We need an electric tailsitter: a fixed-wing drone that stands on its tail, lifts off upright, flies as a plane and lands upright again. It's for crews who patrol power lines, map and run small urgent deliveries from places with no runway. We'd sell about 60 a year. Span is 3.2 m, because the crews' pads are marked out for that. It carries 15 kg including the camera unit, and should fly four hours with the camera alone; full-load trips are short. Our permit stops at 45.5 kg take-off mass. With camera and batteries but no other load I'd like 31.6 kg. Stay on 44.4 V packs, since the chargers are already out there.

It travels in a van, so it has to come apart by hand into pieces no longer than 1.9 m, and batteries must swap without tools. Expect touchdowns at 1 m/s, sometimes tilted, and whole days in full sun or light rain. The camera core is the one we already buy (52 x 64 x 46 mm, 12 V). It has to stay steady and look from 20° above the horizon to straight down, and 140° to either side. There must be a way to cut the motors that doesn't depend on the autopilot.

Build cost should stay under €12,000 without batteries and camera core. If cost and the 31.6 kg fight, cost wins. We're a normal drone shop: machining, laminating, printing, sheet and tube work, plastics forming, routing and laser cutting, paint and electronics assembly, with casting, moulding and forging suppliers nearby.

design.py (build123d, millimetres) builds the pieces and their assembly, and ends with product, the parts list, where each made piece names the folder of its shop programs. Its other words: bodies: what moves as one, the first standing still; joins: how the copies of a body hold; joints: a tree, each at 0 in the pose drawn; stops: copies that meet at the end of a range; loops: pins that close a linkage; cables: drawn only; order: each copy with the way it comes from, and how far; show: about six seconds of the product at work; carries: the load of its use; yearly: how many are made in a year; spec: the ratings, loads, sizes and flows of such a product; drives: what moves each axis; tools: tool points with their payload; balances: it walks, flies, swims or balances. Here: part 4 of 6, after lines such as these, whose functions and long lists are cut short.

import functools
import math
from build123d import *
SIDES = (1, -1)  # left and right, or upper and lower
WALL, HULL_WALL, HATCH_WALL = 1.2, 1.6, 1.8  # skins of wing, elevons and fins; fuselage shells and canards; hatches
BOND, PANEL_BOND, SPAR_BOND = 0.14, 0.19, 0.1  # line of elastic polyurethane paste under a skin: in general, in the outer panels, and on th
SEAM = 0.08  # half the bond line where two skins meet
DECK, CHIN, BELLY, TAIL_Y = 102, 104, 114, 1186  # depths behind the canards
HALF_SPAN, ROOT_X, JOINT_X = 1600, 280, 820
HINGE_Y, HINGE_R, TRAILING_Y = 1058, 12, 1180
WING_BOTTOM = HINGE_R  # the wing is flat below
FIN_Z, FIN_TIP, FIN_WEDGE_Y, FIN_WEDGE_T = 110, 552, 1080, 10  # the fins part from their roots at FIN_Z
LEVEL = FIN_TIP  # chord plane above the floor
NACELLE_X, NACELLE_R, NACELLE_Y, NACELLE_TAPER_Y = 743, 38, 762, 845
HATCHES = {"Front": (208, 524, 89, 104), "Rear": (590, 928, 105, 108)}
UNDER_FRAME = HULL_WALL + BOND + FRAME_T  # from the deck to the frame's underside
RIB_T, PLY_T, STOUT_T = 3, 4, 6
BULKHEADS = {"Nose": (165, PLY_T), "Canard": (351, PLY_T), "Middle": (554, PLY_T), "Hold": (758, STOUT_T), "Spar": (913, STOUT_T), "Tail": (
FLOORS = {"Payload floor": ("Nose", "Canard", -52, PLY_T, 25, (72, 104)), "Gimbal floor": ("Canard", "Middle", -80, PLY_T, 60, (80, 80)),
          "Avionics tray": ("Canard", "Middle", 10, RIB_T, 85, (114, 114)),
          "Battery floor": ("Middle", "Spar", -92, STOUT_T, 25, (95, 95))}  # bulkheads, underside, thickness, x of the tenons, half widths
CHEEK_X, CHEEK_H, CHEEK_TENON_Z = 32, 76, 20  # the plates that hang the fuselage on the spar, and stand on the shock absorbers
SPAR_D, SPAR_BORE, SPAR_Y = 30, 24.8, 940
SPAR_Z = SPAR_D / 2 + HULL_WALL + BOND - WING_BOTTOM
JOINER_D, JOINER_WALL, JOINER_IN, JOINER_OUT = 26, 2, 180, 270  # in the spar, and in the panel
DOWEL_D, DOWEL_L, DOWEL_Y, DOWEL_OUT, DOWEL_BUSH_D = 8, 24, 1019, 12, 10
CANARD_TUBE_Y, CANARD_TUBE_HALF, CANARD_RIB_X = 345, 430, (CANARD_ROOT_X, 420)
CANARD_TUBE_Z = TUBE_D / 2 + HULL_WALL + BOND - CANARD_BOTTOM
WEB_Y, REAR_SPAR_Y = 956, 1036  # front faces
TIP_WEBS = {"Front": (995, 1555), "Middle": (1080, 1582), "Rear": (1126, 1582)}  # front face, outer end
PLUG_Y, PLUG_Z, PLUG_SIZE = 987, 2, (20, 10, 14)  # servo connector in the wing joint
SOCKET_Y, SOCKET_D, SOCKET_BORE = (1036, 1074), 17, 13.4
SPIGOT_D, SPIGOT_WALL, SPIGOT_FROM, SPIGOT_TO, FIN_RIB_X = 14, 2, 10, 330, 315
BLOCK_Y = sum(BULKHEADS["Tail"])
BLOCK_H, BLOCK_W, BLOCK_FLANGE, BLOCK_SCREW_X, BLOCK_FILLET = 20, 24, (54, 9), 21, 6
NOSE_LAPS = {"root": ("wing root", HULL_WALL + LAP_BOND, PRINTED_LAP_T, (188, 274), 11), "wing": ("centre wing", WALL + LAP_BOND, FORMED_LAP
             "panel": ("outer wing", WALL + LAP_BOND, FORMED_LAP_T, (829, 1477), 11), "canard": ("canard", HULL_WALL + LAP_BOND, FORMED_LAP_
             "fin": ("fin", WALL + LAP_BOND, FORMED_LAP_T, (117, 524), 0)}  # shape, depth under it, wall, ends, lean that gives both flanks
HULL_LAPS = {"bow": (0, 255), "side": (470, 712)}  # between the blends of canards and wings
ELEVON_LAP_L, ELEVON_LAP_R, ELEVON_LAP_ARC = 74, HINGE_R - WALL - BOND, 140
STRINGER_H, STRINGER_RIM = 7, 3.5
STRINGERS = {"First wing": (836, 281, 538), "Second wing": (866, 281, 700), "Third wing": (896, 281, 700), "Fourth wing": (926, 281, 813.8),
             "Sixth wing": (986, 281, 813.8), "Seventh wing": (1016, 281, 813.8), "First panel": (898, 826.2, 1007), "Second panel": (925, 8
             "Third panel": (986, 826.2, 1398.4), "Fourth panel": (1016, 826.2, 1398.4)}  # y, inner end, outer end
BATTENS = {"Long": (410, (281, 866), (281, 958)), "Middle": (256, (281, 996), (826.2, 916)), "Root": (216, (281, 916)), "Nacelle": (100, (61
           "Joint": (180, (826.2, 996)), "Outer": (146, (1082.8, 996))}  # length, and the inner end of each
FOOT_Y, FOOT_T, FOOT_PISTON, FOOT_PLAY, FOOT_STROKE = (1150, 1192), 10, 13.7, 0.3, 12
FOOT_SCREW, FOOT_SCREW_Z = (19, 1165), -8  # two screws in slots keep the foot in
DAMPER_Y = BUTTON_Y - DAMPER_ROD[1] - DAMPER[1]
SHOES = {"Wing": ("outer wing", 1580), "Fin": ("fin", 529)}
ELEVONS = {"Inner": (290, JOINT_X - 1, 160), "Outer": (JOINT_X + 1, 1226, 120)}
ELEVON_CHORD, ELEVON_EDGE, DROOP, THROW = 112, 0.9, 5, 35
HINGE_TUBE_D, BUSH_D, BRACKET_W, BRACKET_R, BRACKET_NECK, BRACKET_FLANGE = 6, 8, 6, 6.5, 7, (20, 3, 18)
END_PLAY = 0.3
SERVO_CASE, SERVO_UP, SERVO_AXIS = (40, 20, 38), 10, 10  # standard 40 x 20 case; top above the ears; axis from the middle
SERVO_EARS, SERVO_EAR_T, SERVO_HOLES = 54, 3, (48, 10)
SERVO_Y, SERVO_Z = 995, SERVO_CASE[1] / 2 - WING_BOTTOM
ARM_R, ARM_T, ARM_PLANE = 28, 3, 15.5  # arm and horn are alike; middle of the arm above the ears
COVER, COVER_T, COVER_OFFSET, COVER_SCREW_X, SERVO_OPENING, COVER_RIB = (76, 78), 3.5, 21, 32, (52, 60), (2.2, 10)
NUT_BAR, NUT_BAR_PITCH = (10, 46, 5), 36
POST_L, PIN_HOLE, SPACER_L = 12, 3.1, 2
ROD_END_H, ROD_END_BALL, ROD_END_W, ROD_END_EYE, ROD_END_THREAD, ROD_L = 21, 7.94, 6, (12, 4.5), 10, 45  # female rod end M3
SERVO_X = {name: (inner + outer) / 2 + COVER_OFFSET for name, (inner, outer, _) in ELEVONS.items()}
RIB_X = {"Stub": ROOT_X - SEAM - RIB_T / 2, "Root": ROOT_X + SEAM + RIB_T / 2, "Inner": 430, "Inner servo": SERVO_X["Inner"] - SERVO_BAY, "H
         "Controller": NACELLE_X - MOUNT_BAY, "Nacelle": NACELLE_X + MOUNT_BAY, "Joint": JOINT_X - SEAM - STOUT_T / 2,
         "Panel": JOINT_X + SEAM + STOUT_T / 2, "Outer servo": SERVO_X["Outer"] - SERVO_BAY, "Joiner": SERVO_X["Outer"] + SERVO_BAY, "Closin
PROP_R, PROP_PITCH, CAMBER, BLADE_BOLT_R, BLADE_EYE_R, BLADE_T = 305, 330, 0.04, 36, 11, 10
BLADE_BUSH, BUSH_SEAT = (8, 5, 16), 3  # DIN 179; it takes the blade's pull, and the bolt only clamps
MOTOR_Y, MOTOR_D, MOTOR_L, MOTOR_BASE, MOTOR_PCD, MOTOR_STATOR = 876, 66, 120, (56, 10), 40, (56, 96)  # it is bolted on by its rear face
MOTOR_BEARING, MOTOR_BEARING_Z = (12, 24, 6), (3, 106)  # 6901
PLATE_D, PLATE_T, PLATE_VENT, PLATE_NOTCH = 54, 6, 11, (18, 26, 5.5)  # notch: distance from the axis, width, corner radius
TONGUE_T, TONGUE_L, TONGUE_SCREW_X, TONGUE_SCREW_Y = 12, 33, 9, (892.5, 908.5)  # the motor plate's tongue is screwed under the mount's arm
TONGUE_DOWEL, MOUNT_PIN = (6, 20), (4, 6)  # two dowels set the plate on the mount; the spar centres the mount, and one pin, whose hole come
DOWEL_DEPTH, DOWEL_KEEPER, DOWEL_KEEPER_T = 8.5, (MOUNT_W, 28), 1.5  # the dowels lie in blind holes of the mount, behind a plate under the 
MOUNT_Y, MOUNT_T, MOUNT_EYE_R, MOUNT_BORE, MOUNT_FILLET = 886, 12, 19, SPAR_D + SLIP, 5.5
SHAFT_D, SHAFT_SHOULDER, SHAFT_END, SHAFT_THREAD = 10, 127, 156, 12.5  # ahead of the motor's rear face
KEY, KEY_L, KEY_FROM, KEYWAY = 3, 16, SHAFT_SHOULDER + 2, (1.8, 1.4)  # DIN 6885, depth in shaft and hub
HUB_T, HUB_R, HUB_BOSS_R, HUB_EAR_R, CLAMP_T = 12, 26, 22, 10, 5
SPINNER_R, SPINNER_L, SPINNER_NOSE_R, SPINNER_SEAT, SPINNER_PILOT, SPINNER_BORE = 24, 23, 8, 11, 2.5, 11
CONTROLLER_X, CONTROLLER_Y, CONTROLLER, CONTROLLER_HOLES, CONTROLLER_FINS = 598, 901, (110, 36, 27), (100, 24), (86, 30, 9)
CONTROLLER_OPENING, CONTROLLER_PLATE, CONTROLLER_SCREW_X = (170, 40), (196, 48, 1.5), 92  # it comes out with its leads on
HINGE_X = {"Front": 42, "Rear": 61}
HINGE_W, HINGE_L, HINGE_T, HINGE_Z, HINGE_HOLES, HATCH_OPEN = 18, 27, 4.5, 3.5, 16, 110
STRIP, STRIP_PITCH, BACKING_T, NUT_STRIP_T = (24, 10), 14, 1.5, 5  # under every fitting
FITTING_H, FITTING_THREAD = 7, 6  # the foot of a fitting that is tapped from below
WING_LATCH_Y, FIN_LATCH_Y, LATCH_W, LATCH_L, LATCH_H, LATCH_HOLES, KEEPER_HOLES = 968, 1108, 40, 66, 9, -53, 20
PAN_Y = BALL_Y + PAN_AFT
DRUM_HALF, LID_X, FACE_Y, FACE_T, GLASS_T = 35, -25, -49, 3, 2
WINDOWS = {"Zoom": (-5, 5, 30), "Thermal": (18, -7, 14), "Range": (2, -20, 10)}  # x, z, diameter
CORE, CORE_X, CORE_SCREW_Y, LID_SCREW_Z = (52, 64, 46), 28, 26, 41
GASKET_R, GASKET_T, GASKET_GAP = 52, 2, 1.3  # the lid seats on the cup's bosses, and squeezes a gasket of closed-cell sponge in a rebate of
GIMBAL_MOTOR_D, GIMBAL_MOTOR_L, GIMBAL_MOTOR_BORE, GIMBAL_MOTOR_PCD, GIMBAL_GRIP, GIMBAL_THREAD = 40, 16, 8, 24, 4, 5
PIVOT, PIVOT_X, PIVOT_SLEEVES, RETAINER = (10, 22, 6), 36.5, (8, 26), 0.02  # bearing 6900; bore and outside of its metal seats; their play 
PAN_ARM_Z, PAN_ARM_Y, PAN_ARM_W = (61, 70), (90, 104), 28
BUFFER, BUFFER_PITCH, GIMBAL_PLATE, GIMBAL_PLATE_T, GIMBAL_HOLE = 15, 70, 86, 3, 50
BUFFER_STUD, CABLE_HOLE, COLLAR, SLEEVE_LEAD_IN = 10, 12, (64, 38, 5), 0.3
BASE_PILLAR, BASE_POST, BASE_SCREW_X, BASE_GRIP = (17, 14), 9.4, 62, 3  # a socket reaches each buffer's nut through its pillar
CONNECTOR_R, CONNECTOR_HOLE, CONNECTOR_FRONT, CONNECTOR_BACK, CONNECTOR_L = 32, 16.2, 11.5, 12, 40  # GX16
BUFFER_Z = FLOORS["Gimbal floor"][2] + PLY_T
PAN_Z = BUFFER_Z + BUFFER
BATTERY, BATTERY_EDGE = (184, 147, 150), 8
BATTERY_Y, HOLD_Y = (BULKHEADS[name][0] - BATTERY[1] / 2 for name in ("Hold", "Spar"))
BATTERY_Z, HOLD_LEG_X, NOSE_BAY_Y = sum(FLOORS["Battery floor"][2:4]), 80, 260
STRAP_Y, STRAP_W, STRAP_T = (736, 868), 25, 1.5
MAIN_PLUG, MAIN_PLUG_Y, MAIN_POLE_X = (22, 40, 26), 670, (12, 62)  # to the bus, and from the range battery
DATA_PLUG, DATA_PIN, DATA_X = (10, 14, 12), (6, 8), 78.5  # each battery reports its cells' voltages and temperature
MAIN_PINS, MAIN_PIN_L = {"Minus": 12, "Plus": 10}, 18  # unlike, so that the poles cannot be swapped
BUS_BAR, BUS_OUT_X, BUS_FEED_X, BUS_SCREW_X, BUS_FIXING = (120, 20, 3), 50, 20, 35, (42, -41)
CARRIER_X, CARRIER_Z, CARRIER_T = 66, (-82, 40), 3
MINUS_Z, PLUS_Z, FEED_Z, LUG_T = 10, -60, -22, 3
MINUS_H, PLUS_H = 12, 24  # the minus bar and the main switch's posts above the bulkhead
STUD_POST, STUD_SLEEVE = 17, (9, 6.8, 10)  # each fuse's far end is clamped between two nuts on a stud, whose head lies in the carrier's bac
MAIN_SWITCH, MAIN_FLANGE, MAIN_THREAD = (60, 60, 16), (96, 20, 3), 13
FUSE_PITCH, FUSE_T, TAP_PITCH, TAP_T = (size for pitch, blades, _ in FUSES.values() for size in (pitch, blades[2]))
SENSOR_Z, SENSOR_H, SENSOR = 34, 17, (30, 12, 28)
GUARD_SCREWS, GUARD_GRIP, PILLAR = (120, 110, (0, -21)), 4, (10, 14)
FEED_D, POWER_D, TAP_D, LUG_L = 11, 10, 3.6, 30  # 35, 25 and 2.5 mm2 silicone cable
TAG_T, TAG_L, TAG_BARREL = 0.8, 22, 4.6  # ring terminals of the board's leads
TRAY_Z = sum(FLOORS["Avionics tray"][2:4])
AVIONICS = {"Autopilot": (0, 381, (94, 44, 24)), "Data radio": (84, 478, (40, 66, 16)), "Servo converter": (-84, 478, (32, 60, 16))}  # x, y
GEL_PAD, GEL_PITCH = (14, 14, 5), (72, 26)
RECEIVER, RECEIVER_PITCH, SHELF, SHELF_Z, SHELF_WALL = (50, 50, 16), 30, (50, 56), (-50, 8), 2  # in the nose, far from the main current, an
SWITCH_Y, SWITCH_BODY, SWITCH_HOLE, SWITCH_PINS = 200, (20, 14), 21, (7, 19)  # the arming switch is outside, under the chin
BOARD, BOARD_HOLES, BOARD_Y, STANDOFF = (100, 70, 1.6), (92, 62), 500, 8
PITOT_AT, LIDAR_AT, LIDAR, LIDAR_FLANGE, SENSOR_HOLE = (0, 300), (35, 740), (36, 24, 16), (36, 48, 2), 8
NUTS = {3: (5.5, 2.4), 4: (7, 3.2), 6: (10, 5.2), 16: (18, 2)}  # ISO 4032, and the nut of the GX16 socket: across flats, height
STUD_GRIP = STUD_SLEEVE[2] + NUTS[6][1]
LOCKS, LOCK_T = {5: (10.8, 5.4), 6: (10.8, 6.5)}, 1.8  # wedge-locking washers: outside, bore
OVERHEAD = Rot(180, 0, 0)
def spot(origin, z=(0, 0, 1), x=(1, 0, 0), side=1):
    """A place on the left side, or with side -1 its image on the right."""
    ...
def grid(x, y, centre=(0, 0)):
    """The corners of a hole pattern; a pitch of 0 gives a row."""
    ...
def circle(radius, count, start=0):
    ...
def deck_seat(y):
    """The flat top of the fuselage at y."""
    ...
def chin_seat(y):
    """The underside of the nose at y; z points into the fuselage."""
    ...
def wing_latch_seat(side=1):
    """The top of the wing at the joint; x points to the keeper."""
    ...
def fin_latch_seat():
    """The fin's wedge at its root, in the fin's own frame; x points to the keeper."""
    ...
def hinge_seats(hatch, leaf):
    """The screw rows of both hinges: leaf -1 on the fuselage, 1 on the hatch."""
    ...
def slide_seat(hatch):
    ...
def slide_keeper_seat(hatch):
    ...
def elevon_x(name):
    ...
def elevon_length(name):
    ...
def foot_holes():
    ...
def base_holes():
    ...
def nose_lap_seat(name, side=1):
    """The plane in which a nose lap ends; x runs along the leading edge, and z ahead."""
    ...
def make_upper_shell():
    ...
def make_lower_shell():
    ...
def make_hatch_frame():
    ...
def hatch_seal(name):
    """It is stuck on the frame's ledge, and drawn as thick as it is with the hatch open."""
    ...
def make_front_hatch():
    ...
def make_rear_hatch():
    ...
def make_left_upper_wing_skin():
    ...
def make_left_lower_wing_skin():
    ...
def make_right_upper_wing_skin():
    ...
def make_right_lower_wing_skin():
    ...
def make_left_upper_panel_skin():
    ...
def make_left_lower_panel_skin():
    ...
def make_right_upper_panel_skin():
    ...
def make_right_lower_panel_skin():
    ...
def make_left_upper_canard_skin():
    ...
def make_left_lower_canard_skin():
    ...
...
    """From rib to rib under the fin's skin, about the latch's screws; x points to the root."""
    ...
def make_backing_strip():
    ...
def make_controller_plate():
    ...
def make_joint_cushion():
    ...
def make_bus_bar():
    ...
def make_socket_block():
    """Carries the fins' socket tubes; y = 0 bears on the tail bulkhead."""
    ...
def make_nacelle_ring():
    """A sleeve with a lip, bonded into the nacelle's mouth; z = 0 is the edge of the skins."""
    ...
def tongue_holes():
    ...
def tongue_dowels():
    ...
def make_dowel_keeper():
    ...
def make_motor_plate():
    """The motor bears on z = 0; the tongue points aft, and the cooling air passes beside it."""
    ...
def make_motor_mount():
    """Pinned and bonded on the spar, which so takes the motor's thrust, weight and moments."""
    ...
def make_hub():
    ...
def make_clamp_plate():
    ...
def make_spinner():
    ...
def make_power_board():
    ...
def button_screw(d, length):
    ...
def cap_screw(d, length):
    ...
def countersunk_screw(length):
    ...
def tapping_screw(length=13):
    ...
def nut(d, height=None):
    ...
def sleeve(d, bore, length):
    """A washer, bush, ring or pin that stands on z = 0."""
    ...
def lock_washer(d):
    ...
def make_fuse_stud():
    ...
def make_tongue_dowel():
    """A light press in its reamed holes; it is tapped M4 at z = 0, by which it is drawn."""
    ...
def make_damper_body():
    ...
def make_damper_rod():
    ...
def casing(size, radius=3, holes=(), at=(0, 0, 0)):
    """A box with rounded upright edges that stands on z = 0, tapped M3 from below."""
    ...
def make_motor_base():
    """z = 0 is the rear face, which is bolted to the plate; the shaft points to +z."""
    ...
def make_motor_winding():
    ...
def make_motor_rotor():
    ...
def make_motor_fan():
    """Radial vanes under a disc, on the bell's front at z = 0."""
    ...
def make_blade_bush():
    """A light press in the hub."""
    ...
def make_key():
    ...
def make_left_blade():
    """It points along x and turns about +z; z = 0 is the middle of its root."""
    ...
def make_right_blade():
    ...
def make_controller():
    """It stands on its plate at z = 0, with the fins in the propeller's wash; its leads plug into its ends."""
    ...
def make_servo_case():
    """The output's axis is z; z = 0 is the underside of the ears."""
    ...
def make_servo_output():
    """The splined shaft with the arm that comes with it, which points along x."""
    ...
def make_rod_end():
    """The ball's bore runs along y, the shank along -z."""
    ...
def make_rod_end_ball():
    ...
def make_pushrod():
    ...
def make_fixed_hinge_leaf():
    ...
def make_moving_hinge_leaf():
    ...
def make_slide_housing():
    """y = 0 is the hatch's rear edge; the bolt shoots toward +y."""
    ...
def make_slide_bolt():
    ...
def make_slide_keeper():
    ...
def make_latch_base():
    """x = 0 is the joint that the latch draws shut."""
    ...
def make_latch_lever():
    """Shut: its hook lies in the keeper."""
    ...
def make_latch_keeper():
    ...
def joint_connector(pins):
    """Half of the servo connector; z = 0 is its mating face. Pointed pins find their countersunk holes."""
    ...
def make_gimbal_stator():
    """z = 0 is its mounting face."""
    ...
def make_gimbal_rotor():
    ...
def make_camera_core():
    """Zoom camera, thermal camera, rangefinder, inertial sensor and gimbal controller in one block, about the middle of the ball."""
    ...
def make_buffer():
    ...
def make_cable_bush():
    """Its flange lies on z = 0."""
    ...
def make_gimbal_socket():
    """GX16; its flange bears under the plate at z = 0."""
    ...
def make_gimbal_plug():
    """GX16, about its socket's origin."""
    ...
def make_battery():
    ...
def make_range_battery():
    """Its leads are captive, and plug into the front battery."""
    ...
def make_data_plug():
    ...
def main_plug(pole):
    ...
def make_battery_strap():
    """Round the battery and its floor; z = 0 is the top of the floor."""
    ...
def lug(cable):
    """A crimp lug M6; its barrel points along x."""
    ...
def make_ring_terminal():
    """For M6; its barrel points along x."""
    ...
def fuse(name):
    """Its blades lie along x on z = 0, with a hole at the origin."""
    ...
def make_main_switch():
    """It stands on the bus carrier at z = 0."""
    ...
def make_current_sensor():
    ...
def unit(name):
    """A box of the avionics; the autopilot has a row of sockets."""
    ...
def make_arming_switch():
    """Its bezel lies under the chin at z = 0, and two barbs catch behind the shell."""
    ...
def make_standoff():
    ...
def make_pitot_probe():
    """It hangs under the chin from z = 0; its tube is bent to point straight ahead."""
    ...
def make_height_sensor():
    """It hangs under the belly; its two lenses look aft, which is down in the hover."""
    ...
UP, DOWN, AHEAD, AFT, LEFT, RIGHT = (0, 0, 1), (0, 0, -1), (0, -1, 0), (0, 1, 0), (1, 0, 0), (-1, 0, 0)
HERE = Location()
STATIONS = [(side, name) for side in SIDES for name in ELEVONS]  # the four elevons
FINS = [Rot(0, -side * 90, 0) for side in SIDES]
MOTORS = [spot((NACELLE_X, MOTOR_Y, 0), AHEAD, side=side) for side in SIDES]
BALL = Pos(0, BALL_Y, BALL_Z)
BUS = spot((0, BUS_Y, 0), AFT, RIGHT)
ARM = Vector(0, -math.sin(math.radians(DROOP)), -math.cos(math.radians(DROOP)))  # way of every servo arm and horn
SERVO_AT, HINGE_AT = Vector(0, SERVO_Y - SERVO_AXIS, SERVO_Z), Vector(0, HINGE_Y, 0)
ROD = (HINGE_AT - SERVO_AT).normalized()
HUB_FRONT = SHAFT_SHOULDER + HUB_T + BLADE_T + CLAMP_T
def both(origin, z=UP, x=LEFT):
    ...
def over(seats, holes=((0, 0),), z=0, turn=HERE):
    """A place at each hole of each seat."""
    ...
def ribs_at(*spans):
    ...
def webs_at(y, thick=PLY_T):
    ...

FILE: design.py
def batten_places(name):
    height = lambda x: WALL + (PANEL_BOND if x > JOINT_X else BOND) + STRINGER_H / 2 - WING_BOTTOM
    return [webs_at(y - RIB_T / 2, RIB_T)[k] * Pos(x, height(x)) for k in range(2) for x, y in BATTENS[name][1:]]


def elevon_place(side, name):
    return Pos(side * elevon_x(name), HINGE_Y, 0) * Rot(-DROOP, 0, 0)


def elevons(name):
    return [elevon_place(side, name) for side in SIDES]


def elevon_rib_x(name):
    """A rib at each end, and one beside each bracket, which takes the end play."""
    return [way * x for way in SIDES for x in (elevon_length(name) / 2 - RIB_T / 2, ELEVONS[name][2] - BRACKET_W / 2 - END_PLAY - RIB_T / 2)]


def elevon_lap_x(name):
    """As many laps as fit between the horn, the brackets and the end ribs."""
    end, beside = elevon_rib_x(name)[:2]
    bays = ((ARM_T / 2, beside - RIB_T / 2), (ELEVONS[name][2] + BRACKET_W / 2 + 1, end - RIB_T / 2))
    return [way * (a + (b - a) * (k + 0.5) / count) for way in SIDES for a, b in bays for count in [int((b - a) // ELEVON_LAP_L)] for k in range(count)]


def linkage(offset, z, x, along=0):
    """A place at both pins of every pushrod: offset from the arm's middle plane, and along the rod toward its other end."""
    return [spot(Vector(elevon_x(name) + offset, 0, 0) + pivot + ARM * ARM_R + ROD * (way * along), z(way), x, side)
            for side, name in STATIONS for pivot, way in ((SERVO_AT, 1), (HINGE_AT, -1))]


def servos(x):
    return [spot(SERVO_AT + (elevon_x(name) + ARM_PLANE, 0, 0), RIGHT, x, side) for side, name in STATIONS]


ROD_X, ACROSS_ROD = -(ARM_T + ROD_END_W) / 2 - SPACER_L, ROD.cross(Vector(LEFT))
BRACKETS = [Pos(side * x, HINGE_Y, 0) for side, name in STATIONS for x in bracket_x(name)]
COVERS = [spot((SERVO_X[name], SERVO_Y, -WING_BOTTOM), side=side) for side, name in STATIONS]
CONTROLLERS = both((CONTROLLER_X, CONTROLLER_Y, -WING_BOTTOM))
TONGUE_SEATS = [Pos(side * NACELLE_X + x, y, -TONGUE_T / 2 - DOWEL_KEEPER_T) * OVERHEAD for side in SIDES for x, y in tongue_holes()]
DAMPERS = both((CHEEK_X, DAMPER_Y, 0), AFT)
CONNECTOR = [Pos(0, PAN_Y - CONNECTOR_R, PAN_Z)]
BATTERY_TOP = BATTERY_Z + BATTERY[2]
DATA_Z = BATTERY_TOP + DATA_PLUG[2] / 2 + 2
HINGES = [Pos(side * HINGE_X[name], HATCHES[name][0], DECK + HINGE_Z) for name in HATCHES for side in SIDES]
DECK_LEAVES, HATCH_LEAVES = ([seat for name in HATCHES for seat in hinge_seats(name, leaf)] for leaf in (-1, 1))
SLIDES = [deck_seat(HATCHES[name][1]) for name in HATCHES]
LATCHES = [wing_latch_seat(side) for side in SIDES] + [fin * fin_latch_seat() for fin in FINS]
KEEPERS = over(LATCHES, [(KEEPER_HOLES, 0)])
SLIDE_KEEPERS, LATCH_FEET = [slide_keeper_seat(name) for name in HATCHES], over(LATCHES, [(LATCH_HOLES, 0)])
BACKED = over(map(slide_seat, HATCHES), z=-HATCH_WALL - BOND)  # under the slide latches, which are screwed on from inside
GIMBAL_MOTORS = [spot((0, PAN_Y, PAN_Z), DOWN), BALL * spot((0, PAN_ARM_Y[0], 0), AHEAD), BALL * spot((DRUM_HALF + GIMBAL_MOTOR_L, 0, 0), RIGHT, AFT)]
GIMBAL_SEATS = {name: [BALL * seat] for name, seat in gimbal_seats().items()}
GIMBAL_SCREWS = ("pan rotor", "roll stator", "roll rotor", "tilt stator", "tilt rotor")
PIVOT_AT = [BALL * spot((-PIVOT_X, 0, 0), RIGHT, AFT)]
BUFFER_HOLES, CARRIER_HOLES = grid(BUFFER_PITCH, BUFFER_PITCH, (0, PAN_Y)), grid(2 * BUS_FIXING[0], 0, (0, BUS_FIXING[1]))
BUS_BARS = [BUS * Pos(0, MINUS_Z, MINUS_H + BUS_BAR[2] / 2) * Rot(0, 0, 180)]
STUDS = [BUS * Pos(*stud) for stud in bus_studs()]
STACKS = [BUS_BAR[2] + LUG_T + tag for tag in (TAG_T, 0, 0)] + [FUSE_T + LUG_T] * 2 + [TAP_T + TAG_T, LUG_T + TAP_T, 2 * FUSE_T]  # what each bolt of the bus clamps
CLAMPED = [stud * Pos(0, 0, stack + LOCK_T) for stud, stack in zip(STUDS, STACKS)]
UNITS = [Pos(x, y, 0) for name, (x, y, _) in AVIONICS.items() if name != "Autopilot"]
LIDAR_SEAT = Pos(*LIDAR_AT, -BELLY) * OVERHEAD
WASHER_T = 0.8  # ISO 7089 M4

PLACES = {
    **{name: [HERE] for name in ("Upper shell", "Lower shell", "Hatch frame", "Front hatch", "Rear hatch", "Front seal", "Rear seal")},
    **{f"{hand} {face} {part} skin": [HERE] for hand in ("Left", "Right") for face in ("upper", "lower") for part in ("wing", "panel", "canard")},
    **{f"{name} elevon {face}": elevons(name) for name in ELEVONS for face in ("top", "bottom")},
    "Fin latch skin": FINS, "Fin plain skin": FINS, "Upper fin root": FINS[:1], "Lower fin root": FINS[1:],
    # Frame
    **{f"{name} bulkhead": [spot((0, y + t / 2, 0), AHEAD)] for name, (y, t) in BULKHEADS.items()},
    **{name: [Pos(0, 0, row[2] + row[3] / 2)] for name, row in FLOORS.items()},
    **{f"{name} rib": ribs_at(x, -x) for name, x in (*RIB_X.items(), *zip(("Inner canard", "Outer canard"), CANARD_RIB_X))},
    "Spar cheek": ribs_at(CHEEK_X, -CHEEK_X),
    "Centre rear spar": webs_at(REAR_SPAR_Y), "Panel rear spar": webs_at(REAR_SPAR_Y), "Panel web": webs_at(WEB_Y),
    **{f"{name} tip web": webs_at(y, RIB_T) for name, (y, _) in TIP_WEBS.items()},
    **{f"{name} stringer": webs_at(y - RIB_T / 2, RIB_T) for name, (y, _, _) in STRINGERS.items()}, **{f"{name} batten": batten_places(name) for name in BATTENS},
    **{f"{hand} {name} lap": [nose_lap_seat(name, side) if name in NOSE_LAPS else HERE]
       for hand, side in zip(("Left", "Right"), SIDES) for name in (*HULL_LAPS, "root", "wing", "panel", "tip", "canard")},
    "Fin lap": [fin * nose_lap_seat("fin") for fin in FINS],

    "Spar": [spot((0, SPAR_Y, SPAR_Z), LEFT, AFT)], "Joiner": both((JOINT_X + (JOINER_OUT - JOINER_IN) / 2, SPAR_Y, SPAR_Z), LEFT, AFT),
    "Dowel": both((JOINT_X - DOWEL_OUT, DOWEL_Y, PLUG_Z), LEFT, AFT), "Dowel bush": both((JOINT_X - SEAM - STOUT_T, DOWEL_Y, PLUG_Z), LEFT, AFT),
    "Canard tube": [spot((0, CANARD_TUBE_Y, CANARD_TUBE_Z), LEFT, AFT)],
    "Socket block": [Pos(0, BLOCK_Y, 0)], "Block screw": over([spot((0, BULKHEADS["Tail"][0], 0), AHEAD)], grid(2 * BLOCK_SCREW_X, 0)),
    "Socket tube": [Pos(0, y, 0) for y in SOCKET_Y],
    "Tail block": [HERE], "Tail foot": [HERE], "Tail bumper": [Pos(0, FOOT_Y[1], 0)], "Foot screw": over([HERE], foot_holes(), FOOT_SCREW_Z, OVERHEAD),
    "Damper body": DAMPERS, "Damper rod": DAMPERS,
    "Fin spigot": [fin * spot(((SPIGOT_FROM + SPIGOT_TO) / 2, y, 0), LEFT, AFT) for fin in FINS for y in SOCKET_Y],
    "Fin root rib": [fin * ribs_at(FIN_Z + SEAM + PLY_T / 2)[0] for fin in FINS], "Fin rib": [fin * ribs_at(FIN_RIB_X)[0] for fin in FINS],
    "Fin tip rib": [fin * ribs_at(SHOES["Fin"][1])[0] for fin in FINS],
    "Wing shoe": over(ribs_at(*(side * SHOES["Wing"][1] for side in SIDES)), [(TRAILING_Y, 0)]),
    "Fin shoe": over([fin * ribs_at(SHOES["Fin"][1])[0] for fin in FINS], [(TRAILING_Y, 0)]),
    # Elevons and their drives
    "Elevon rib": [elevon_place(side, name) * rib for side, name in STATIONS for rib in ribs_at(*elevon_rib_x(name))],
    "Horn": [elevon_place(side, name) * ribs_at(0)[0] for side, name in STATIONS],
    "Elevon lap": [elevon_place(side, name) * Pos(x, 0, 0) * Rot(-90 - ELEVON_LAP_ARC / 2, 0, 0) * Pos(0, 0, -ELEVON_LAP_R) for side, name in STATIONS for x in elevon_lap_x(name)],
    **{f"{name} hinge tube": over(elevons(name), turn=Plane.YZ.location) for name in ELEVONS},
    "Hinge bracket": BRACKETS, "Hinge bush": over(BRACKETS, [(-BRACKET_W / 2, 0)], turn=Plane.YZ.location),
    "Servo cover": COVERS, "Servo case": servos(AFT), "Servo output": servos(ARM),
    "Servo screw": over(servos(AFT), grid(*SERVO_HOLES, (SERVO_AXIS, 0)), SERVO_EAR_T),
    "Cover screw": over(COVERS, grid(2 * COVER_SCREW_X, NUT_BAR_PITCH), -COVER_T, OVERHEAD),
    "Nut bar": over(over(COVERS, grid(2 * COVER_SCREW_X, 0), WALL) + over(CONTROLLERS, grid(2 * CONTROLLER_SCREW_X, 0), WALL)
                    + over(UNITS, z=TRAY_Z - RIB_T, turn=OVERHEAD) + over([Pos(0, PAN_Y, BUFFER_Z)], grid(2 * BASE_SCREW_X, 0))
                    + [Pos(*LIDAR_AT, HULL_WALL - BELLY)], z=BOND + NUT_BAR[2] / 2),
    "Rod end": linkage(ROD_X, lambda way: ROD * -way, ACROSS_ROD), "Rod end ball": linkage(ROD_X, lambda way: ROD * -way, ACROSS_ROD),
    "Pushrod": linkage(ROD_X, lambda way: ROD * -way, ACROSS_ROD, ((HINGE_AT - SERVO_AT).length - ROD_L) / 2)[::2],
    "Jam nut": linkage(ROD_X, lambda way: ROD * way, LEFT, ROD_END_H),
    "Link spacer": linkage(-ARM_T / 2, lambda way: RIGHT, AFT),
    "Link screw": linkage(ROD_X - ROD_END_W / 2, lambda way: RIGHT, AFT), "Link nut": linkage(ARM_T / 2, lambda way: LEFT, AFT),
    "Joint socket": both((JOINT_X - SEAM, PLUG_Y, PLUG_Z), LEFT, AFT), "Joint plug": both((JOINT_X + SEAM, PLUG_Y, PLUG_Z), RIGHT, AFT),
    "Joint cushion": both((RIB_X["Joint"], PLUG_Y, PLUG_Z), LEFT, AFT), "Socket retainer": both((JOINT_X - SEAM - STOUT_T, PLUG_Y, PLUG_Z), RIGHT, AFT),
    # Propulsion
    "Motor mount": over(ribs_at(NACELLE_X, -NACELLE_X), [(SPAR_Y, SPAR_Z)]), "Nacelle ring": over(MOTORS, z=MOTOR_Y - NACELLE_Y), "Motor plate": MOTORS,
    "Mount pin": [Pos(x, SPAR_Y, SPAR_Z + MOUNT_EYE_R - MOUNT_PIN[1]) for x in mount_pin_x()],
    "Tongue dowel": [Pos(side * NACELLE_X, y, -TONGUE_T / 2) for side in SIDES for _, y in tongue_dowels()],
    "Dowel keeper": [Pos(side * NACELLE_X, sum(TONGUE_SCREW_Y) / 2, -(TONGUE_T + DOWEL_KEEPER_T) / 2) for side in SIDES],
    "Tongue washer": TONGUE_SEATS, "Tongue screw": over(TONGUE_SEATS, z=LOCK_T), "Motor screw": over(MOTORS, circle(MOTOR_PCD / 2, 4, 45), -PLATE_T, OVERHEAD),
    "Motor base": MOTORS, "Motor winding": MOTORS, "Motor rotor": MOTORS, "Motor fan": over(MOTORS, z=MOTOR_L),
    "Motor bearing": [motor * Pos(0, 0, z) for motor in MOTORS for z in MOTOR_BEARING_Z],
    "Key": over(MOTORS, [(SHAFT_D / 2 - KEYWAY[0], 0)], KEY_FROM), "Hub": over(MOTORS, z=SHAFT_SHOULDER),
    **{f"{hand} blade": [motor * Pos(0, 0, SHAFT_SHOULDER + HUB_T + BLADE_T / 2) * Rot(0, 0, turn) for turn in (0, 180)] for hand, motor in zip(("Left", "Right"), MOTORS)},
    "Blade bush": over(MOTORS, grid(2 * BLADE_BOLT_R, 0), SHAFT_SHOULDER + HUB_T - BUSH_SEAT),
    "Clamp plate": over(MOTORS, z=HUB_FRONT - CLAMP_T / 2), "Spinner": over(MOTORS, z=HUB_FRONT),
    "Blade washer": over(MOTORS, grid(2 * BLADE_BOLT_R, 0), HUB_FRONT), "Blade bolt": over(MOTORS, grid(2 * BLADE_BOLT_R, 0), HUB_FRONT + LOCK_T),
    "Spinner washer": over(MOTORS, z=HUB_FRONT + SPINNER_SEAT), "Spinner screw": over(MOTORS, z=HUB_FRONT + SPINNER_SEAT + LOCK_T),
    "Controller": CONTROLLERS, "Controller plate": over(CONTROLLERS, z=-CONTROLLER_PLATE[2] / 2),
    "Controller screw": over(CONTROLLERS, grid(*CONTROLLER_HOLES), -CONTROLLER_PLATE[2], OVERHEAD),
    "Plate screw": over(CONTROLLERS, grid(2 * CONTROLLER_SCREW_X, NUT_BAR_PITCH), -CONTROLLER_PLATE[2], OVERHEAD),
    # Hinges and latches
    "Fixed hinge leaf": HINGES, "Moving hinge leaf": HINGES, "Hinge screw": over(DECK_LEAVES + HATCH_LEAVES, grid(STRIP_PITCH, 0), HINGE_T),
    "Nut strip": over(over(DECK_LEAVES + SLIDE_KEEPERS, z=-UNDER_FRAME) + over(HATCH_LEAVES, z=BOND - HATCH_WALL)
                      + over(LATCH_FEET[:2], z=-WALL) + over(KEEPERS[:2], z=BOND - WALL - PANEL_BOND), z=-BOND - NUT_STRIP_T / 2),
    "Latch strap": over(LATCH_FEET[2:], z=-WALL - BOND - NUT_STRIP_T / 2),
    "Slide housing": SLIDES, "Slide bolt": SLIDES, "Slide keeper": SLIDE_KEEPERS,
    "Latch base": LATCHES, "Latch lever": LATCHES, "Latch keeper": KEEPERS, "Latch screw": over(LATCH_FEET + SLIDE_KEEPERS, grid(STRIP_PITCH, 0), LATCH_H),
    "Backing strip": over(BACKED, z=-BACKING_T / 2), "Backing screw": over(BACKED, grid(STRIP_PITCH, 0), -BACKING_T, OVERHEAD),
    "Wing keeper screw": over(KEEPERS[:2], grid(STRIP_PITCH, 0), FITTING_H), "Fin keeper screw": over(KEEPERS[2:], grid(STRIP_PITCH, 0), FITTING_H),
    "Fin keeper nut": over([fin * keeper_nut_seat() for fin in FINS], grid(STRIP_PITCH, 0)),
    # Gimbal
    **{name: [BALL] for name in ("Pan arm", "Yoke bridge", "Motor cheek", "Bearing cheek", "Ball cup", "Ball lid", "Camera core")},
    **{f"{name} window": [BALL * spot((x, FACE_Y, z), AFT)] for name, (x, z, _) in WINDOWS.items()},
    "Gimbal stator": GIMBAL_MOTORS, "Gimbal rotor": GIMBAL_MOTORS, "Pivot inner ring": PIVOT_AT, "Pivot outer ring": PIVOT_AT,
    "Inner pivot sleeve": PIVOT_AT, "Outer pivot sleeve": over(PIVOT_AT, z=PIVOT[2], turn=OVERHEAD),
    "Gimbal screw": [place for name in GIMBAL_SCREWS for place in over(GIMBAL_SEATS[name], motor_holes())],
    "Ball gasket": [BALL * spot((LID_X - GASKET_GAP + GASKET_T / 2, 0, 0), LEFT, AFT)],
    "Camera screw": over(GIMBAL_SEATS["core"], grid(2 * CORE_SCREW_Y, 0)), "Lid screw": over(GIMBAL_SEATS["lid"], grid(0, 2 * LID_SCREW_Z)),
    "Yoke screw": over(GIMBAL_SEATS["yoke"], yoke_holes()),
    "Gimbal plate": [Pos(0, PAN_Y, PAN_Z + GIMBAL_PLATE_T / 2)], "Pan motor screw": over([Pos(0, PAN_Y)], motor_holes(), PAN_Z + GIMBAL_PLATE_T),
    "Cable bush": [Pos(0, PAN_Y, PAN_Z + GIMBAL_PLATE_T)], "Gimbal collar": [Pos(0, PAN_Y, COLLAR[2] / 2 - CHIN)],
    "Gimbal base": [HERE], "Base screw": over([HERE], base_holes(), BUFFER_Z - PLY_T - BASE_GRIP, OVERHEAD),
    "Gimbal socket": CONNECTOR, "Socket nut": over(CONNECTOR, z=GIMBAL_PLATE_T), "Gimbal plug": CONNECTOR,
    "Buffer": over([HERE], BUFFER_HOLES, BUFFER_Z),
    "Buffer nut": over([HERE], BUFFER_HOLES, BUFFER_Z - PLY_T - WASHER_T, OVERHEAD) + over([HERE], BUFFER_HOLES, PAN_Z + GIMBAL_PLATE_T),
    "Washer": over([HERE], BUFFER_HOLES, BUFFER_Z - PLY_T, OVERHEAD) + over([BUS], CARRIER_HOLES, -PLY_T, OVERHEAD),
    # Supply and avionics
    "Battery": [Pos(0, BATTERY_Y, BATTERY_Z)], "Range battery": [Pos(0, HOLD_Y, BATTERY_Z)], "Battery strap": [Pos(0, y, BATTERY_Z) for y in STRAP_Y],
    **{f"{pole} plug": [Pos(side * x, MAIN_PLUG_Y, BATTERY_TOP) for x in MAIN_POLE_X] for pole, side in zip(MAIN_PINS, SIDES)}, "Data plug": both((DATA_X, MAIN_PLUG_Y, BATTERY_TOP)),
    "Bus carrier": [BUS], "Carrier screw": over([BUS], CARRIER_HOLES, CARRIER_T + MAIN_FLANGE[2]), "Carrier nut": over([BUS], CARRIER_HOLES, -PLY_T - WASHER_T, OVERHEAD),
    "Bus bar": BUS_BARS, "Bar screw": over(BUS_BARS, grid(2 * BUS_SCREW_X, 0), BUS_BAR[2] / 2),
    "Main switch": [BUS * Pos(0, BUS_FIXING[1], CARRIER_T)], "Bus cover": [BUS], "Guard screw": over([BUS], grid(*GUARD_SCREWS), PILLAR[1] + GUARD_GRIP),
    "Bus nut": over(STUDS[:6], z=-NUTS[6][1]) + CLAMPED[3:6], "Bus washer": over(CLAMPED, z=-LOCK_T),
    "Bus bolt": CLAMPED[:3] + CLAMPED[6:], "Fuse stud": over(STUDS[3:6], z=-STUD_GRIP, turn=OVERHEAD), "Stud sleeve": over(STUDS[3:6], z=-STUD_GRIP),
    "Ring terminal": [STUDS[k] * Pos(0, 0, STACKS[k] - TAG_T) * Rot(0, 0, turn) for k, turn in ((0, 90), (5, 0))],
    "Motor lug": [STUDS[k] * Pos(0, 0, z) * Rot(0, 0, 90 - 90 * side) for k, z, side in motor_lugs()],
    "Feed lug": [STUDS[k] * Pos(0, 0, z) * Rot(0, 0, 90) for k, z in ((2, BUS_BAR[2]), (6, 0))],
    "Fuse": [STUDS[7], STUDS[7] * Pos(0, 0, FUSE_T) * Rot(0, 0, 180)], "Board fuse": [STUDS[6] * Pos(0, 0, LUG_T)],
    "Current sensor": [BUS * Pos(BUS_FEED_X, SENSOR_Z, SENSOR_H)],
    **{name: [Pos(x, y, TRAY_Z + GEL_PAD[2] * (name == "Autopilot"))] for name, (x, y, _) in AVIONICS.items()},
    "Gel pad": over([HERE], grid(*GEL_PITCH, AVIONICS["Autopilot"][:2]), TRAY_Z) + over([shelf_seat()], grid(RECEIVER_PITCH, RECEIVER_PITCH)),
    "Receiver shelf": [HERE], "Satellite receiver": over([shelf_seat()], z=GEL_PAD[2]), "Arming switch": [chin_seat(SWITCH_Y) * Pos(0, 0, -SEAM)],
    "Unit screw": over([HERE], unit_holes(), TRAY_Z + AVIONICS["Data radio"][2][2]),
    "Tray screw": over([HERE], board_holes(), TRAY_Z - RIB_T, OVERHEAD), "Standoff": over([HERE], board_holes(), TRAY_Z),
    "Power board": [Pos(0, BOARD_Y, TRAY_Z + STANDOFF)], "Board screw": over([HERE], board_holes(), TRAY_Z + STANDOFF + BOARD[2]),
    "Pitot probe": [chin_seat(PITOT_AT[1]) * Pos(0, 0, -SEAM)], "Height sensor": [LIDAR_SEAT], "Sensor screw": over([LIDAR_SEAT], grid(0, NUT_BAR_PITCH), LIDAR_FLANGE[2]),
}
LIFT = Pos(0, 0, LEVEL)
PLACES = {name: [LIFT * place for place in places] for name, places in PLACES.items()}

if __name__ == "__main__":
    assembly = Compound(children=[
        PLACES["Upper shell"][0] * make_upper_shell(),  # Upper shell-1
        PLACES["Lower shell"][0] * make_lower_shell(),  # Lower shell-1
        PLACES["Hatch frame"][0] * make_hatch_frame(),  # Hatch frame-1
        PLACES["Front hatch"][0] * make_front_hatch(),  # Front hatch-1
        PLACES["Rear hatch"][0] * make_rear_hatch(),  # Rear hatch-1
        PLACES["Front seal"][0] * hatch_seal("Front"),  # Front seal-1
        PLACES["Rear seal"][0] * hatch_seal("Rear"),  # Rear seal-1
        PLACES["Left upper wing skin"][0] * make_left_upper_wing_skin(),  # Left upper wing skin-1
        PLACES["Left upper panel skin"][0] * make_left_upper_panel_skin(),  # Left upper panel skin-1
        PLACES["Left upper canard skin"][0] * make_left_upper_canard_skin(),  # Left upper canard skin-1
        PLACES["Left lower wing skin"][0] * make_left_lower_wing_skin(),  # Left lower wing skin-1
        PLACES["Left lower panel skin"][0] * make_left_lower_panel_skin(),  # Left lower panel skin-1
        PLACES["Left lower canard skin"][0] * make_left_lower_canard_skin(),  # Left lower canard skin-1
        PLACES["Right upper wing skin"][0] * make_right_upper_wing_skin(),  # Right upper wing skin-1
        PLACES["Right upper panel skin"][0] * make_right_upper_panel_skin(),  # Right upper panel skin-1
        PLACES["Right upper canard skin"][0] * make_right_upper_canard_skin(),  # Right upper canard skin-1
        PLACES["Right lower wing skin"][0] * make_right_lower_wing_skin(),  # Right lower wing skin-1
        PLACES["Right lower panel skin"][0] * make_right_lower_panel_skin(),  # Right lower panel skin-1
        PLACES["Right lower canard skin"][0] * make_right_lower_canard_skin(),  # Right lower canard skin-1
        *[place * make_inner_elevon_top() for place in PLACES["Inner elevon top"]],  # Inner elevon top
        *[place * make_inner_elevon_bottom() for place in PLACES["Inner elevon bottom"]],  # Inner elevon bottom
        *[place * make_outer_elevon_top() for place in PLACES["Outer elevon top"]],  # Outer elevon top
        *[place * make_outer_elevon_bottom() for place in PLACES["Outer elevon bottom"]],  # Outer elevon bottom
        *[place * make_fin_latch_skin() for place in PLACES["Fin latch skin"]],  # Fin latch skin
        *[place * make_fin_plain_skin() for place in PLACES["Fin plain skin"]],  # Fin plain skin
        PLACES["Upper fin root"][0] * make_upper_fin_root(),  # Upper fin root-1
        PLACES["Lower fin root"][0] * make_lower_fin_root(),  # Lower fin root-1
        PLACES["Left bow lap"][0] * make_left_bow_lap(),  # Left bow lap-1
        PLACES["Right bow lap"][0] * make_right_bow_lap(),  # Right bow lap-1
        PLACES["Left side lap"][0] * make_left_side_lap(),  # Left side lap-1
        PLACES["Right side lap"][0] * make_right_side_lap(),  # Right side lap-1
        PLACES["Left root lap"][0] * make_left_root_lap(),  # Left root lap-1
        PLACES["Right root lap"][0] * make_right_root_lap(),  # Right root lap-1
        PLACES["Left wing lap"][0] * make_left_wing_lap(),  # Left wing lap-1
        PLACES["Right wing lap"][0] * make_right_wing_lap(),  # Right wing lap-1
        PLACES["Left panel lap"][0] * make_left_panel_lap(),  # Left panel lap-1
        PLACES["Right panel lap"][0] * make_right_panel_lap(),  # Right panel lap-1
        PLACES["Left tip lap"][0] * make_left_tip_lap(),  # Left tip lap-1
        PLACES["Right tip lap"][0] * make_right_tip_lap(),  # Right tip lap-1
        PLACES["Left canard lap"][0] * make_left_canard_lap(),  # Left canard lap-1
        PLACES["Right canard lap"][0] * make_right_canard_lap(),  # Right canard lap-1
        *[place * make_fin_lap() for place in PLACES["Fin lap"]],  # Fin lap
        *[place * make_elevon_lap() for place in PLACES["Elevon lap"]],  # Elevon lap
        PLACES["Nose bulkhead"][0] * make_nose_bulkhead(),  # Nose bulkhead-1
        PLACES["Canard bulkhead"][0] * make_canard_bulkhead(),  # Canard bulkhead-1
        PLACES["Middle bulkhead"][0] * make_middle_bulkhead(),  # Middle bulkhead-1
        PLACES["Hold bulkhead"][0] * make_hold_bulkhead(),  # Hold bulkhead-1
        PLACES["Spar bulkhead"][0] * make_spar_bulkhead(),  # Spar bulkhead-1
        PLACES["Tail bulkhead"][0] * make_tail_bulkhead(),  # Tail bulkhead-1
        PLACES["Payload floor"][0] * make_payload_floor(),  # Payload floor-1
        PLACES["Gimbal floor"][0] * make_gimbal_floor(),  # Gimbal floor-1
        PLACES["Avionics tray"][0] * make_avionics_tray(),  # Avionics tray-1
        PLACES["Battery floor"][0] * make_battery_floor(),  # Battery floor-1
        *[place * make_stub_rib() for place in PLACES["Stub rib"]],  # Stub rib
        *[place * make_root_rib() for place in PLACES["Root rib"]],  # Root rib
        *[place * make_inner_rib() for place in PLACES["Inner rib"]],  # Inner rib
        *[place * make_inner_servo_rib() for place in PLACES["Inner servo rib"]],  # Inner servo rib
        *[place * make_half_rib() for place in PLACES["Half rib"]],  # Half rib
        *[place * make_controller_rib() for place in PLACES["Controller rib"]],  # Controller rib
        *[place * make_nacelle_rib() for place in PLACES["Nacelle rib"]],  # Nacelle rib
        *[place * make_joint_rib() for place in PLACES["Joint rib"]],  # Joint rib
        *[place * make_panel_rib() for place in PLACES["Panel rib"]],  # Panel rib
        *[place * make_outer_servo_rib() for place in PLACES["Outer servo rib"]],  # Outer servo rib
        *[place * make_joiner_rib() for place in PLACES["Joiner rib"]],  # Joiner rib
        *[place * make_closing_rib() for place in PLACES["Closing rib"]],  # Closing rib
        *[place * make_tip_rib() for place in PLACES["Tip rib"]],  # Tip rib
        *[place * make_inner_canard_rib() for place in PLACES["Inner canard rib"]],  # Inner canard rib
        *[place * make_outer_canard_rib() for place in PLACES["Outer canard rib"]],  # Outer canard rib
        *[place * make_spar_cheek() for place in PLACES["Spar cheek"]],  # Spar cheek
        *[place * make_centre_rear_spar() for place in PLACES["Centre rear spar"]],  # Centre rear spar
        *[place * make_panel_rear_spar() for place in PLACES["Panel rear spar"]],  # Panel rear spar
        *[place * make_panel_web() for place in PLACES["Panel web"]],  # Panel web
        *[place * make_front_tip_web() for place in PLACES["Front tip web"]],  # Front tip web
        *[place * make_middle_tip_web() for place in PLACES["Middle tip web"]],  # Middle tip web
        *[place * make_rear_tip_web() for place in PLACES["Rear tip web"]],  # Rear tip web
        *[place * make_first_wing_stringer() for place in PLACES["First wing stringer"]],  # First wing stringer
        *[place * make_second_wing_stringer() for place in PLACES["Second wing stringer"]],  # Second wing stringer
        *[place * make_third_wing_stringer() for place in PLACES["Third wing stringer"]],  # Third wing stringer
        *[place * make_fourth_wing_stringer() for place in PLACES["Fourth wing stringer"]],  # Fourth wing stringer
        *[place * make_fifth_wing_stringer() for place in PLACES["Fifth wing stringer"]],  # Fifth wing stringer
        *[place * make_sixth_wing_stringer() for place in PLACES["Sixth wing stringer"]],  # Sixth wing stringer
        *[place * make_seventh_wing_stringer() for place in PLACES["Seventh wing stringer"]],  # Seventh wing stringer
        *[place * make_first_panel_stringer() for place in PLACES["First panel stringer"]],  # First panel stringer
        *[place * make_second_panel_stringer() for place in PLACES["Second panel stringer"]],  # Second panel stringer
        *[place * make_third_panel_stringer() for place in PLACES["Third panel stringer"]],  # Third panel stringer
        *[place * make_fourth_panel_stringer() for place in PLACES["Fourth panel stringer"]],  # Fourth panel stringer
        *[place * make_long_batten() for place in PLACES["Long batten"]],  # Long batten
        *[place * make_middle_batten() for place in PLACES["Middle batten"]],  # Middle batten
        *[place * make_root_batten() for place in PLACES["Root batten"]],  # Root batten

        *[place * make_nacelle_batten() for place in PLACES["Nacelle batten"]],  # Nacelle batten
        *[place * make_joint_batten() for place in PLACES["Joint batten"]],  # Joint batten
        *[place * make_outer_batten() for place in PLACES["Outer batten"]],  # Outer batten
        PLACES["Spar"][0] * make_spar(),  # Spar-1
        *[place * make_joiner() for place in PLACES["Joiner"]],  # Joiner
        *[place * sleeve(DOWEL_D, 0, DOWEL_L) for place in PLACES["Dowel"]],  # Dowel
        *[place * sleeve(DOWEL_BUSH_D, DOWEL_D + 0.06, STOUT_T) for place in PLACES["Dowel bush"]],  # Dowel bush
        PLACES["Canard tube"][0] * make_canard_tube(),  # Canard tube-1
        PLACES["Socket block"][0] * make_socket_block(),  # Socket block-1
        *[place * button_screw(5, 12) for place in PLACES["Block screw"]],  # Block screw
        *[place * make_socket_tube() for place in PLACES["Socket tube"]],  # Socket tube
        PLACES["Tail block"][0] * make_tail_block(),  # Tail block-1
        *[place * make_damper_body() for place in PLACES["Damper body"]],  # Damper body
        *[place * make_damper_rod() for place in PLACES["Damper rod"]],  # Damper rod
        PLACES["Tail foot"][0] * make_tail_foot(),  # Tail foot-1
        PLACES["Tail bumper"][0] * make_tail_bumper(),  # Tail bumper-1
        *[place * tapping_screw(19) for place in PLACES["Foot screw"]],  # Foot screw
        *[place * make_fin_spigot() for place in PLACES["Fin spigot"]],  # Fin spigot
        *[place * make_fin_root_rib() for place in PLACES["Fin root rib"]],  # Fin root rib
        *[place * make_fin_rib() for place in PLACES["Fin rib"]],  # Fin rib
        *[place * make_fin_tip_rib() for place in PLACES["Fin tip rib"]],  # Fin tip rib
        *[place * make_wing_shoe() for place in PLACES["Wing shoe"]],  # Wing shoe
        *[place * make_fin_shoe() for place in PLACES["Fin shoe"]],  # Fin shoe
        *[place * make_elevon_rib() for place in PLACES["Elevon rib"]],  # Elevon rib
        *[place * make_horn() for place in PLACES["Horn"]],  # Horn
        *[place * make_inner_hinge_tube() for place in PLACES["Inner hinge tube"]],  # Inner hinge tube
        *[place * make_outer_hinge_tube() for place in PLACES["Outer hinge tube"]],  # Outer hinge tube
        *[place * make_hinge_bracket() for place in PLACES["Hinge bracket"]],  # Hinge bracket
        *[place * sleeve(BUSH_D, HINGE_TUBE_D + 0.06, BRACKET_W) for place in PLACES["Hinge bush"]],  # Hinge bush
        *[place * make_servo_cover() for place in PLACES["Servo cover"]],  # Servo cover
        *[place * make_servo_case() for place in PLACES["Servo case"]],  # Servo case
        *[place * make_servo_output() for place in PLACES["Servo output"]],  # Servo output
        *[place * tapping_screw() for place in PLACES["Servo screw"]],  # Servo screw
        *[place * button_screw(3, 10) for place in PLACES["Cover screw"]],  # Cover screw
        *[place * make_nut_bar() for place in PLACES["Nut bar"]],  # Nut bar
        *[place * make_rod_end() for place in PLACES["Rod end"]],  # Rod end
        *[place * make_rod_end_ball() for place in PLACES["Rod end ball"]],  # Rod end ball
        *[place * make_pushrod() for place in PLACES["Pushrod"]],  # Pushrod
        *[place * nut(3, 1.5) for place in PLACES["Jam nut"]],  # Jam nut
        *[place * sleeve(5, 3.2, SPACER_L) for place in PLACES["Link spacer"]],  # Link spacer
        *[place * cap_screw(3, 16) for place in PLACES["Link screw"]],  # Link screw
        *[place * nut(3, 4) for place in PLACES["Link nut"]],  # Link nut
        *[place * joint_connector(False) for place in PLACES["Joint socket"]],  # Joint socket
        *[place * joint_connector(True) for place in PLACES["Joint plug"]],  # Joint plug
        *[place * make_joint_cushion() for place in PLACES["Joint cushion"]],  # Joint cushion
        *[place * make_socket_retainer() for place in PLACES["Socket retainer"]],  # Socket retainer
        *[place * make_motor_mount() for place in PLACES["Motor mount"]],  # Motor mount
        *[place * sleeve(MOUNT_PIN[0], 0, MOUNT_PIN[1]) for place in PLACES["Mount pin"]],  # Mount pin
        *[place * make_nacelle_ring() for place in PLACES["Nacelle ring"]],  # Nacelle ring
        *[place * make_motor_plate() for place in PLACES["Motor plate"]],  # Motor plate
        *[place * make_tongue_dowel() for place in PLACES["Tongue dowel"]],  # Tongue dowel
        *[place * make_dowel_keeper() for place in PLACES["Dowel keeper"]],  # Dowel keeper
        *[place * lock_washer(5) for place in PLACES["Tongue washer"]],  # Tongue washer
        *[place * cap_screw(5, 25) for place in PLACES["Tongue screw"]],  # Tongue screw
        *[place * button_screw(5, 16) for place in PLACES["Motor screw"]],  # Motor screw
        *[place * make_motor_base() for place in PLACES["Motor base"]],  # Motor base
        *[place * make_motor_winding() for place in PLACES["Motor winding"]],  # Motor winding
        *[place * make_motor_rotor() for place in PLACES["Motor rotor"]],  # Motor rotor
        *[place * make_motor_fan() for place in PLACES["Motor fan"]],  # Motor fan
        *[place * sleeve(MOTOR_BEARING[1], MOTOR_BEARING[0], MOTOR_BEARING[2]) for place in PLACES["Motor bearing"]],  # Motor bearing
        *[place * make_key() for place in PLACES["Key"]],  # Key
        *[place * make_hub() for place in PLACES["Hub"]],  # Hub
        *[place * make_blade_bush() for place in PLACES["Blade bush"]],  # Blade bush
        *[place * make_left_blade() for place in PLACES["Left blade"]],  # Left blade
        *[place * make_right_blade() for place in PLACES["Right blade"]],  # Right blade
        *[place * make_clamp_plate() for place in PLACES["Clamp plate"]],  # Clamp plate
        *[place * make_spinner() for place in PLACES["Spinner"]],  # Spinner
        *[place * lock_washer(5) for place in PLACES["Blade washer"]],  # Blade washer
        *[place * cap_screw(5, 30) for place in PLACES["Blade bolt"]],  # Blade bolt
        *[place * lock_washer(6) for place in PLACES["Spinner washer"]],  # Spinner washer
        *[place * cap_screw(6, 20) for place in PLACES["Spinner screw"]],  # Spinner screw
        *[place * make_controller() for place in PLACES["Controller"]],  # Controller
        *[place * make_controller_plate() for place in PLACES["Controller plate"]],  # Controller plate
        *[place * button_screw(3, 6) for place in PLACES["Controller screw"]],  # Controller screw
        *[place * button_screw(3, 8) for place in PLACES["Plate screw"]],  # Plate screw
        *[place * make_fixed_hinge_leaf() for place in PLACES["Fixed hinge leaf"]],  # Fixed hinge leaf
        *[place * make_moving_hinge_leaf() for place in PLACES["Moving hinge leaf"]],  # Moving hinge leaf
        *[place * countersunk_screw(12) for place in PLACES["Hinge screw"]],  # Hinge screw
        *[place * make_nut_strip() for place in PLACES["Nut strip"]],  # Nut strip
        *[place * make_latch_strap() for place in PLACES["Latch strap"]],  # Latch strap
        *[place * make_slide_housing() for place in PLACES["Slide housing"]],  # Slide housing
        *[place * make_slide_bolt() for place in PLACES["Slide bolt"]],  # Slide bolt
        *[place * make_slide_keeper() for place in PLACES["Slide keeper"]],  # Slide keeper
        *[place * make_latch_base() for place in PLACES["Latch base"]],  # Latch base
        *[place * make_latch_lever() for place in PLACES["Latch lever"]],  # Latch lever
        *[place * make_latch_keeper() for place in PLACES["Latch keeper"]],  # Latch keeper
        *[place * countersunk_screw(16) for place in PLACES["Latch screw"]],  # Latch screw
        *[place * make_backing_strip() for place in PLACES["Backing strip"]],  # Backing strip
        *[place * button_screw(3, 8) for place in PLACES["Backing screw"]],  # Backing screw
        *[place * countersunk_screw(12) for place in PLACES["Wing keeper screw"]],  # Wing keeper screw
        *[place * countersunk_screw(20) for place in PLACES["Fin keeper screw"]],  # Fin keeper screw
        *[place * nut(3, 4) for place in PLACES["Fin keeper nut"]],  # Fin keeper nut
        PLACES["Pan arm"][0] * make_pan_arm(),  # Pan arm-1
        PLACES["Yoke bridge"][0] * make_yoke_bridge(),  # Yoke bridge-1
        PLACES["Motor cheek"][0] * make_motor_cheek(),  # Motor cheek-1
        PLACES["Bearing cheek"][0] * make_bearing_cheek(),  # Bearing cheek-1
        PLACES["Ball cup"][0] * make_ball_cup(),  # Ball cup-1
        PLACES["Ball lid"][0] * make_ball_lid(),  # Ball lid-1
        PLACES["Ball gasket"][0] * make_ball_gasket(),  # Ball gasket-1
        PLACES["Camera core"][0] * make_camera_core(),  # Camera core-1
        PLACES["Zoom window"][0] * sleeve(WINDOWS["Zoom"][2], 0, GLASS_T),  # Zoom window-1
        PLACES["Thermal window"][0] * sleeve(WINDOWS["Thermal"][2], 0, GLASS_T),  # Thermal window-1
        PLACES["Range window"][0] * sleeve(WINDOWS["Range"][2], 0, GLASS_T),  # Range window-1
        *[place * make_gimbal_stator() for place in PLACES["Gimbal stator"]],  # Gimbal stator
        *[place * make_gimbal_rotor() for place in PLACES["Gimbal rotor"]],  # Gimbal rotor
        PLACES["Pivot inner ring"][0] * sleeve(13.8, PIVOT[0], PIVOT[2]),  # Pivot inner ring-1
        PLACES["Pivot outer ring"][0] * sleeve(PIVOT[1], 13.9, PIVOT[2]),  # Pivot outer ring-1
        PLACES["Inner pivot sleeve"][0] * make_inner_pivot_sleeve(),  # Inner pivot sleeve-1
        PLACES["Outer pivot sleeve"][0] * make_outer_pivot_sleeve(),  # Outer pivot sleeve-1
        *[place * button_screw(3, 8) for place in PLACES["Gimbal screw"]],  # Gimbal screw
        *[place * button_screw(3, 8) for place in PLACES["Camera screw"]],  # Camera screw
        *[place * tapping_screw() for place in PLACES["Lid screw"]],  # Lid screw
        *[place * tapping_screw() for place in PLACES["Yoke screw"]],  # Yoke screw
        PLACES["Gimbal plate"][0] * make_gimbal_plate(),  # Gimbal plate-1
        *[place * button_screw(3, 6) for place in PLACES["Pan motor screw"]],  # Pan motor screw
        PLACES["Cable bush"][0] * make_cable_bush(),  # Cable bush-1
        PLACES["Gimbal collar"][0] * make_gimbal_collar(),  # Gimbal collar-1
        PLACES["Gimbal base"][0] * make_gimbal_base(),  # Gimbal base-1
        *[place * button_screw(3, 12) for place in PLACES["Base screw"]],  # Base screw
        PLACES["Gimbal socket"][0] * make_gimbal_socket(),  # Gimbal socket-1
        PLACES["Socket nut"][0] * nut(16),  # Socket nut-1
        PLACES["Gimbal plug"][0] * make_gimbal_plug(),  # Gimbal plug-1
        *[place * make_buffer() for place in PLACES["Buffer"]],  # Buffer
        *[place * nut(4, 5) for place in PLACES["Buffer nut"]],  # Buffer nut
        *[place * sleeve(9, 4.3, WASHER_T) for place in PLACES["Washer"]],  # Washer
        PLACES["Battery"][0] * make_battery(),  # Battery-1
        PLACES["Range battery"][0] * make_range_battery(),  # Range battery-1
        *[place * make_battery_strap() for place in PLACES["Battery strap"]],  # Battery strap
        *[place * main_plug("Minus") for place in PLACES["Minus plug"]],  # Minus plug
        *[place * main_plug("Plus") for place in PLACES["Plus plug"]],  # Plus plug
        *[place * make_data_plug() for place in PLACES["Data plug"]],  # Data plug
        PLACES["Bus carrier"][0] * make_bus_carrier(),  # Bus carrier-1
        *[place * button_screw(4, 16) for place in PLACES["Carrier screw"]],  # Carrier screw
        *[place * nut(4) for place in PLACES["Carrier nut"]],  # Carrier nut
        PLACES["Bus bar"][0] * make_bus_bar(),  # Bus bar-1
        *[place * tapping_screw() for place in PLACES["Bar screw"]],  # Bar screw
        *[place * nut(6) for place in PLACES["Bus nut"]],  # Bus nut
        *[place * lock_washer(6) for place in PLACES["Bus washer"]],  # Bus washer
        *[place * cap_screw(6, 16) for place in PLACES["Bus bolt"]],  # Bus bolt
        *[place * make_fuse_stud() for place in PLACES["Fuse stud"]],  # Fuse stud
        *[place * sleeve(*STUD_SLEEVE) for place in PLACES["Stud sleeve"]],  # Stud sleeve
        *[place * make_ring_terminal() for place in PLACES["Ring terminal"]],  # Ring terminal
        *[place * lug(POWER_D) for place in PLACES["Motor lug"]],  # Motor lug
        *[place * lug(FEED_D) for place in PLACES["Feed lug"]],  # Feed lug
        *[place * fuse("Fuse") for place in PLACES["Fuse"]],  # Fuse
        PLACES["Board fuse"][0] * fuse("Board fuse"),  # Board fuse-1
        PLACES["Main switch"][0] * make_main_switch(),  # Main switch-1
        PLACES["Bus cover"][0] * make_bus_cover(),  # Bus cover-1
        *[place * tapping_screw() for place in PLACES["Guard screw"]],  # Guard screw
        PLACES["Current sensor"][0] * make_current_sensor(),  # Current sensor-1
        PLACES["Autopilot"][0] * unit("Autopilot"),  # Autopilot-1
        PLACES["Receiver shelf"][0] * make_receiver_shelf(),  # Receiver shelf-1
        PLACES["Satellite receiver"][0] * casing(RECEIVER, 4),  # Satellite receiver-1
        PLACES["Data radio"][0] * unit("Data radio"),  # Data radio-1
        PLACES["Servo converter"][0] * unit("Servo converter"),  # Servo converter-1
        *[place * casing(GEL_PAD, 1) for place in PLACES["Gel pad"]],  # Gel pad
        PLACES["Arming switch"][0] * make_arming_switch(),  # Arming switch-1
        *[place * button_screw(3, 25) for place in PLACES["Unit screw"]],  # Unit screw
        *[place * button_screw(3, 6) for place in PLACES["Tray screw"]],  # Tray screw
        *[place * make_standoff() for place in PLACES["Standoff"]],  # Standoff
        PLACES["Power board"][0] * make_power_board(),  # Power board-1
        *[place * button_screw(3, 5) for place in PLACES["Board screw"]],  # Board screw
        PLACES["Pitot probe"][0] * make_pitot_probe(),  # Pitot probe-1
        PLACES["Height sensor"][0] * make_height_sensor(),  # Height sensor-1
        *[place * button_screw(3, 8) for place in PLACES["Sensor screw"]],  # Sensor screw
    ])


# ---- Pieces

def copies(name, share=0, shares=1):
    """The copies of a piece, or one of several equal shares of them."""
    count = len(PLACES[name]) // shares
    return [f"{name}-{k + 1}" for k in range(share * count, (share + 1) * count)]


def one(name, k=0):
    return f"{name}-{k + 1}"


def several(names, share=0, shares=1):
    return [copy for name in names for copy in copies(name, share, shares)]


def lifted(point):
    return list(Vector(point) + Vector(0, 0, LEVEL))


def made(material, finish, *names, **more):
    return {name: {"folder": name.lower().replace(" ", "_"), "material": material, "finish": finish, **more} for name in names}
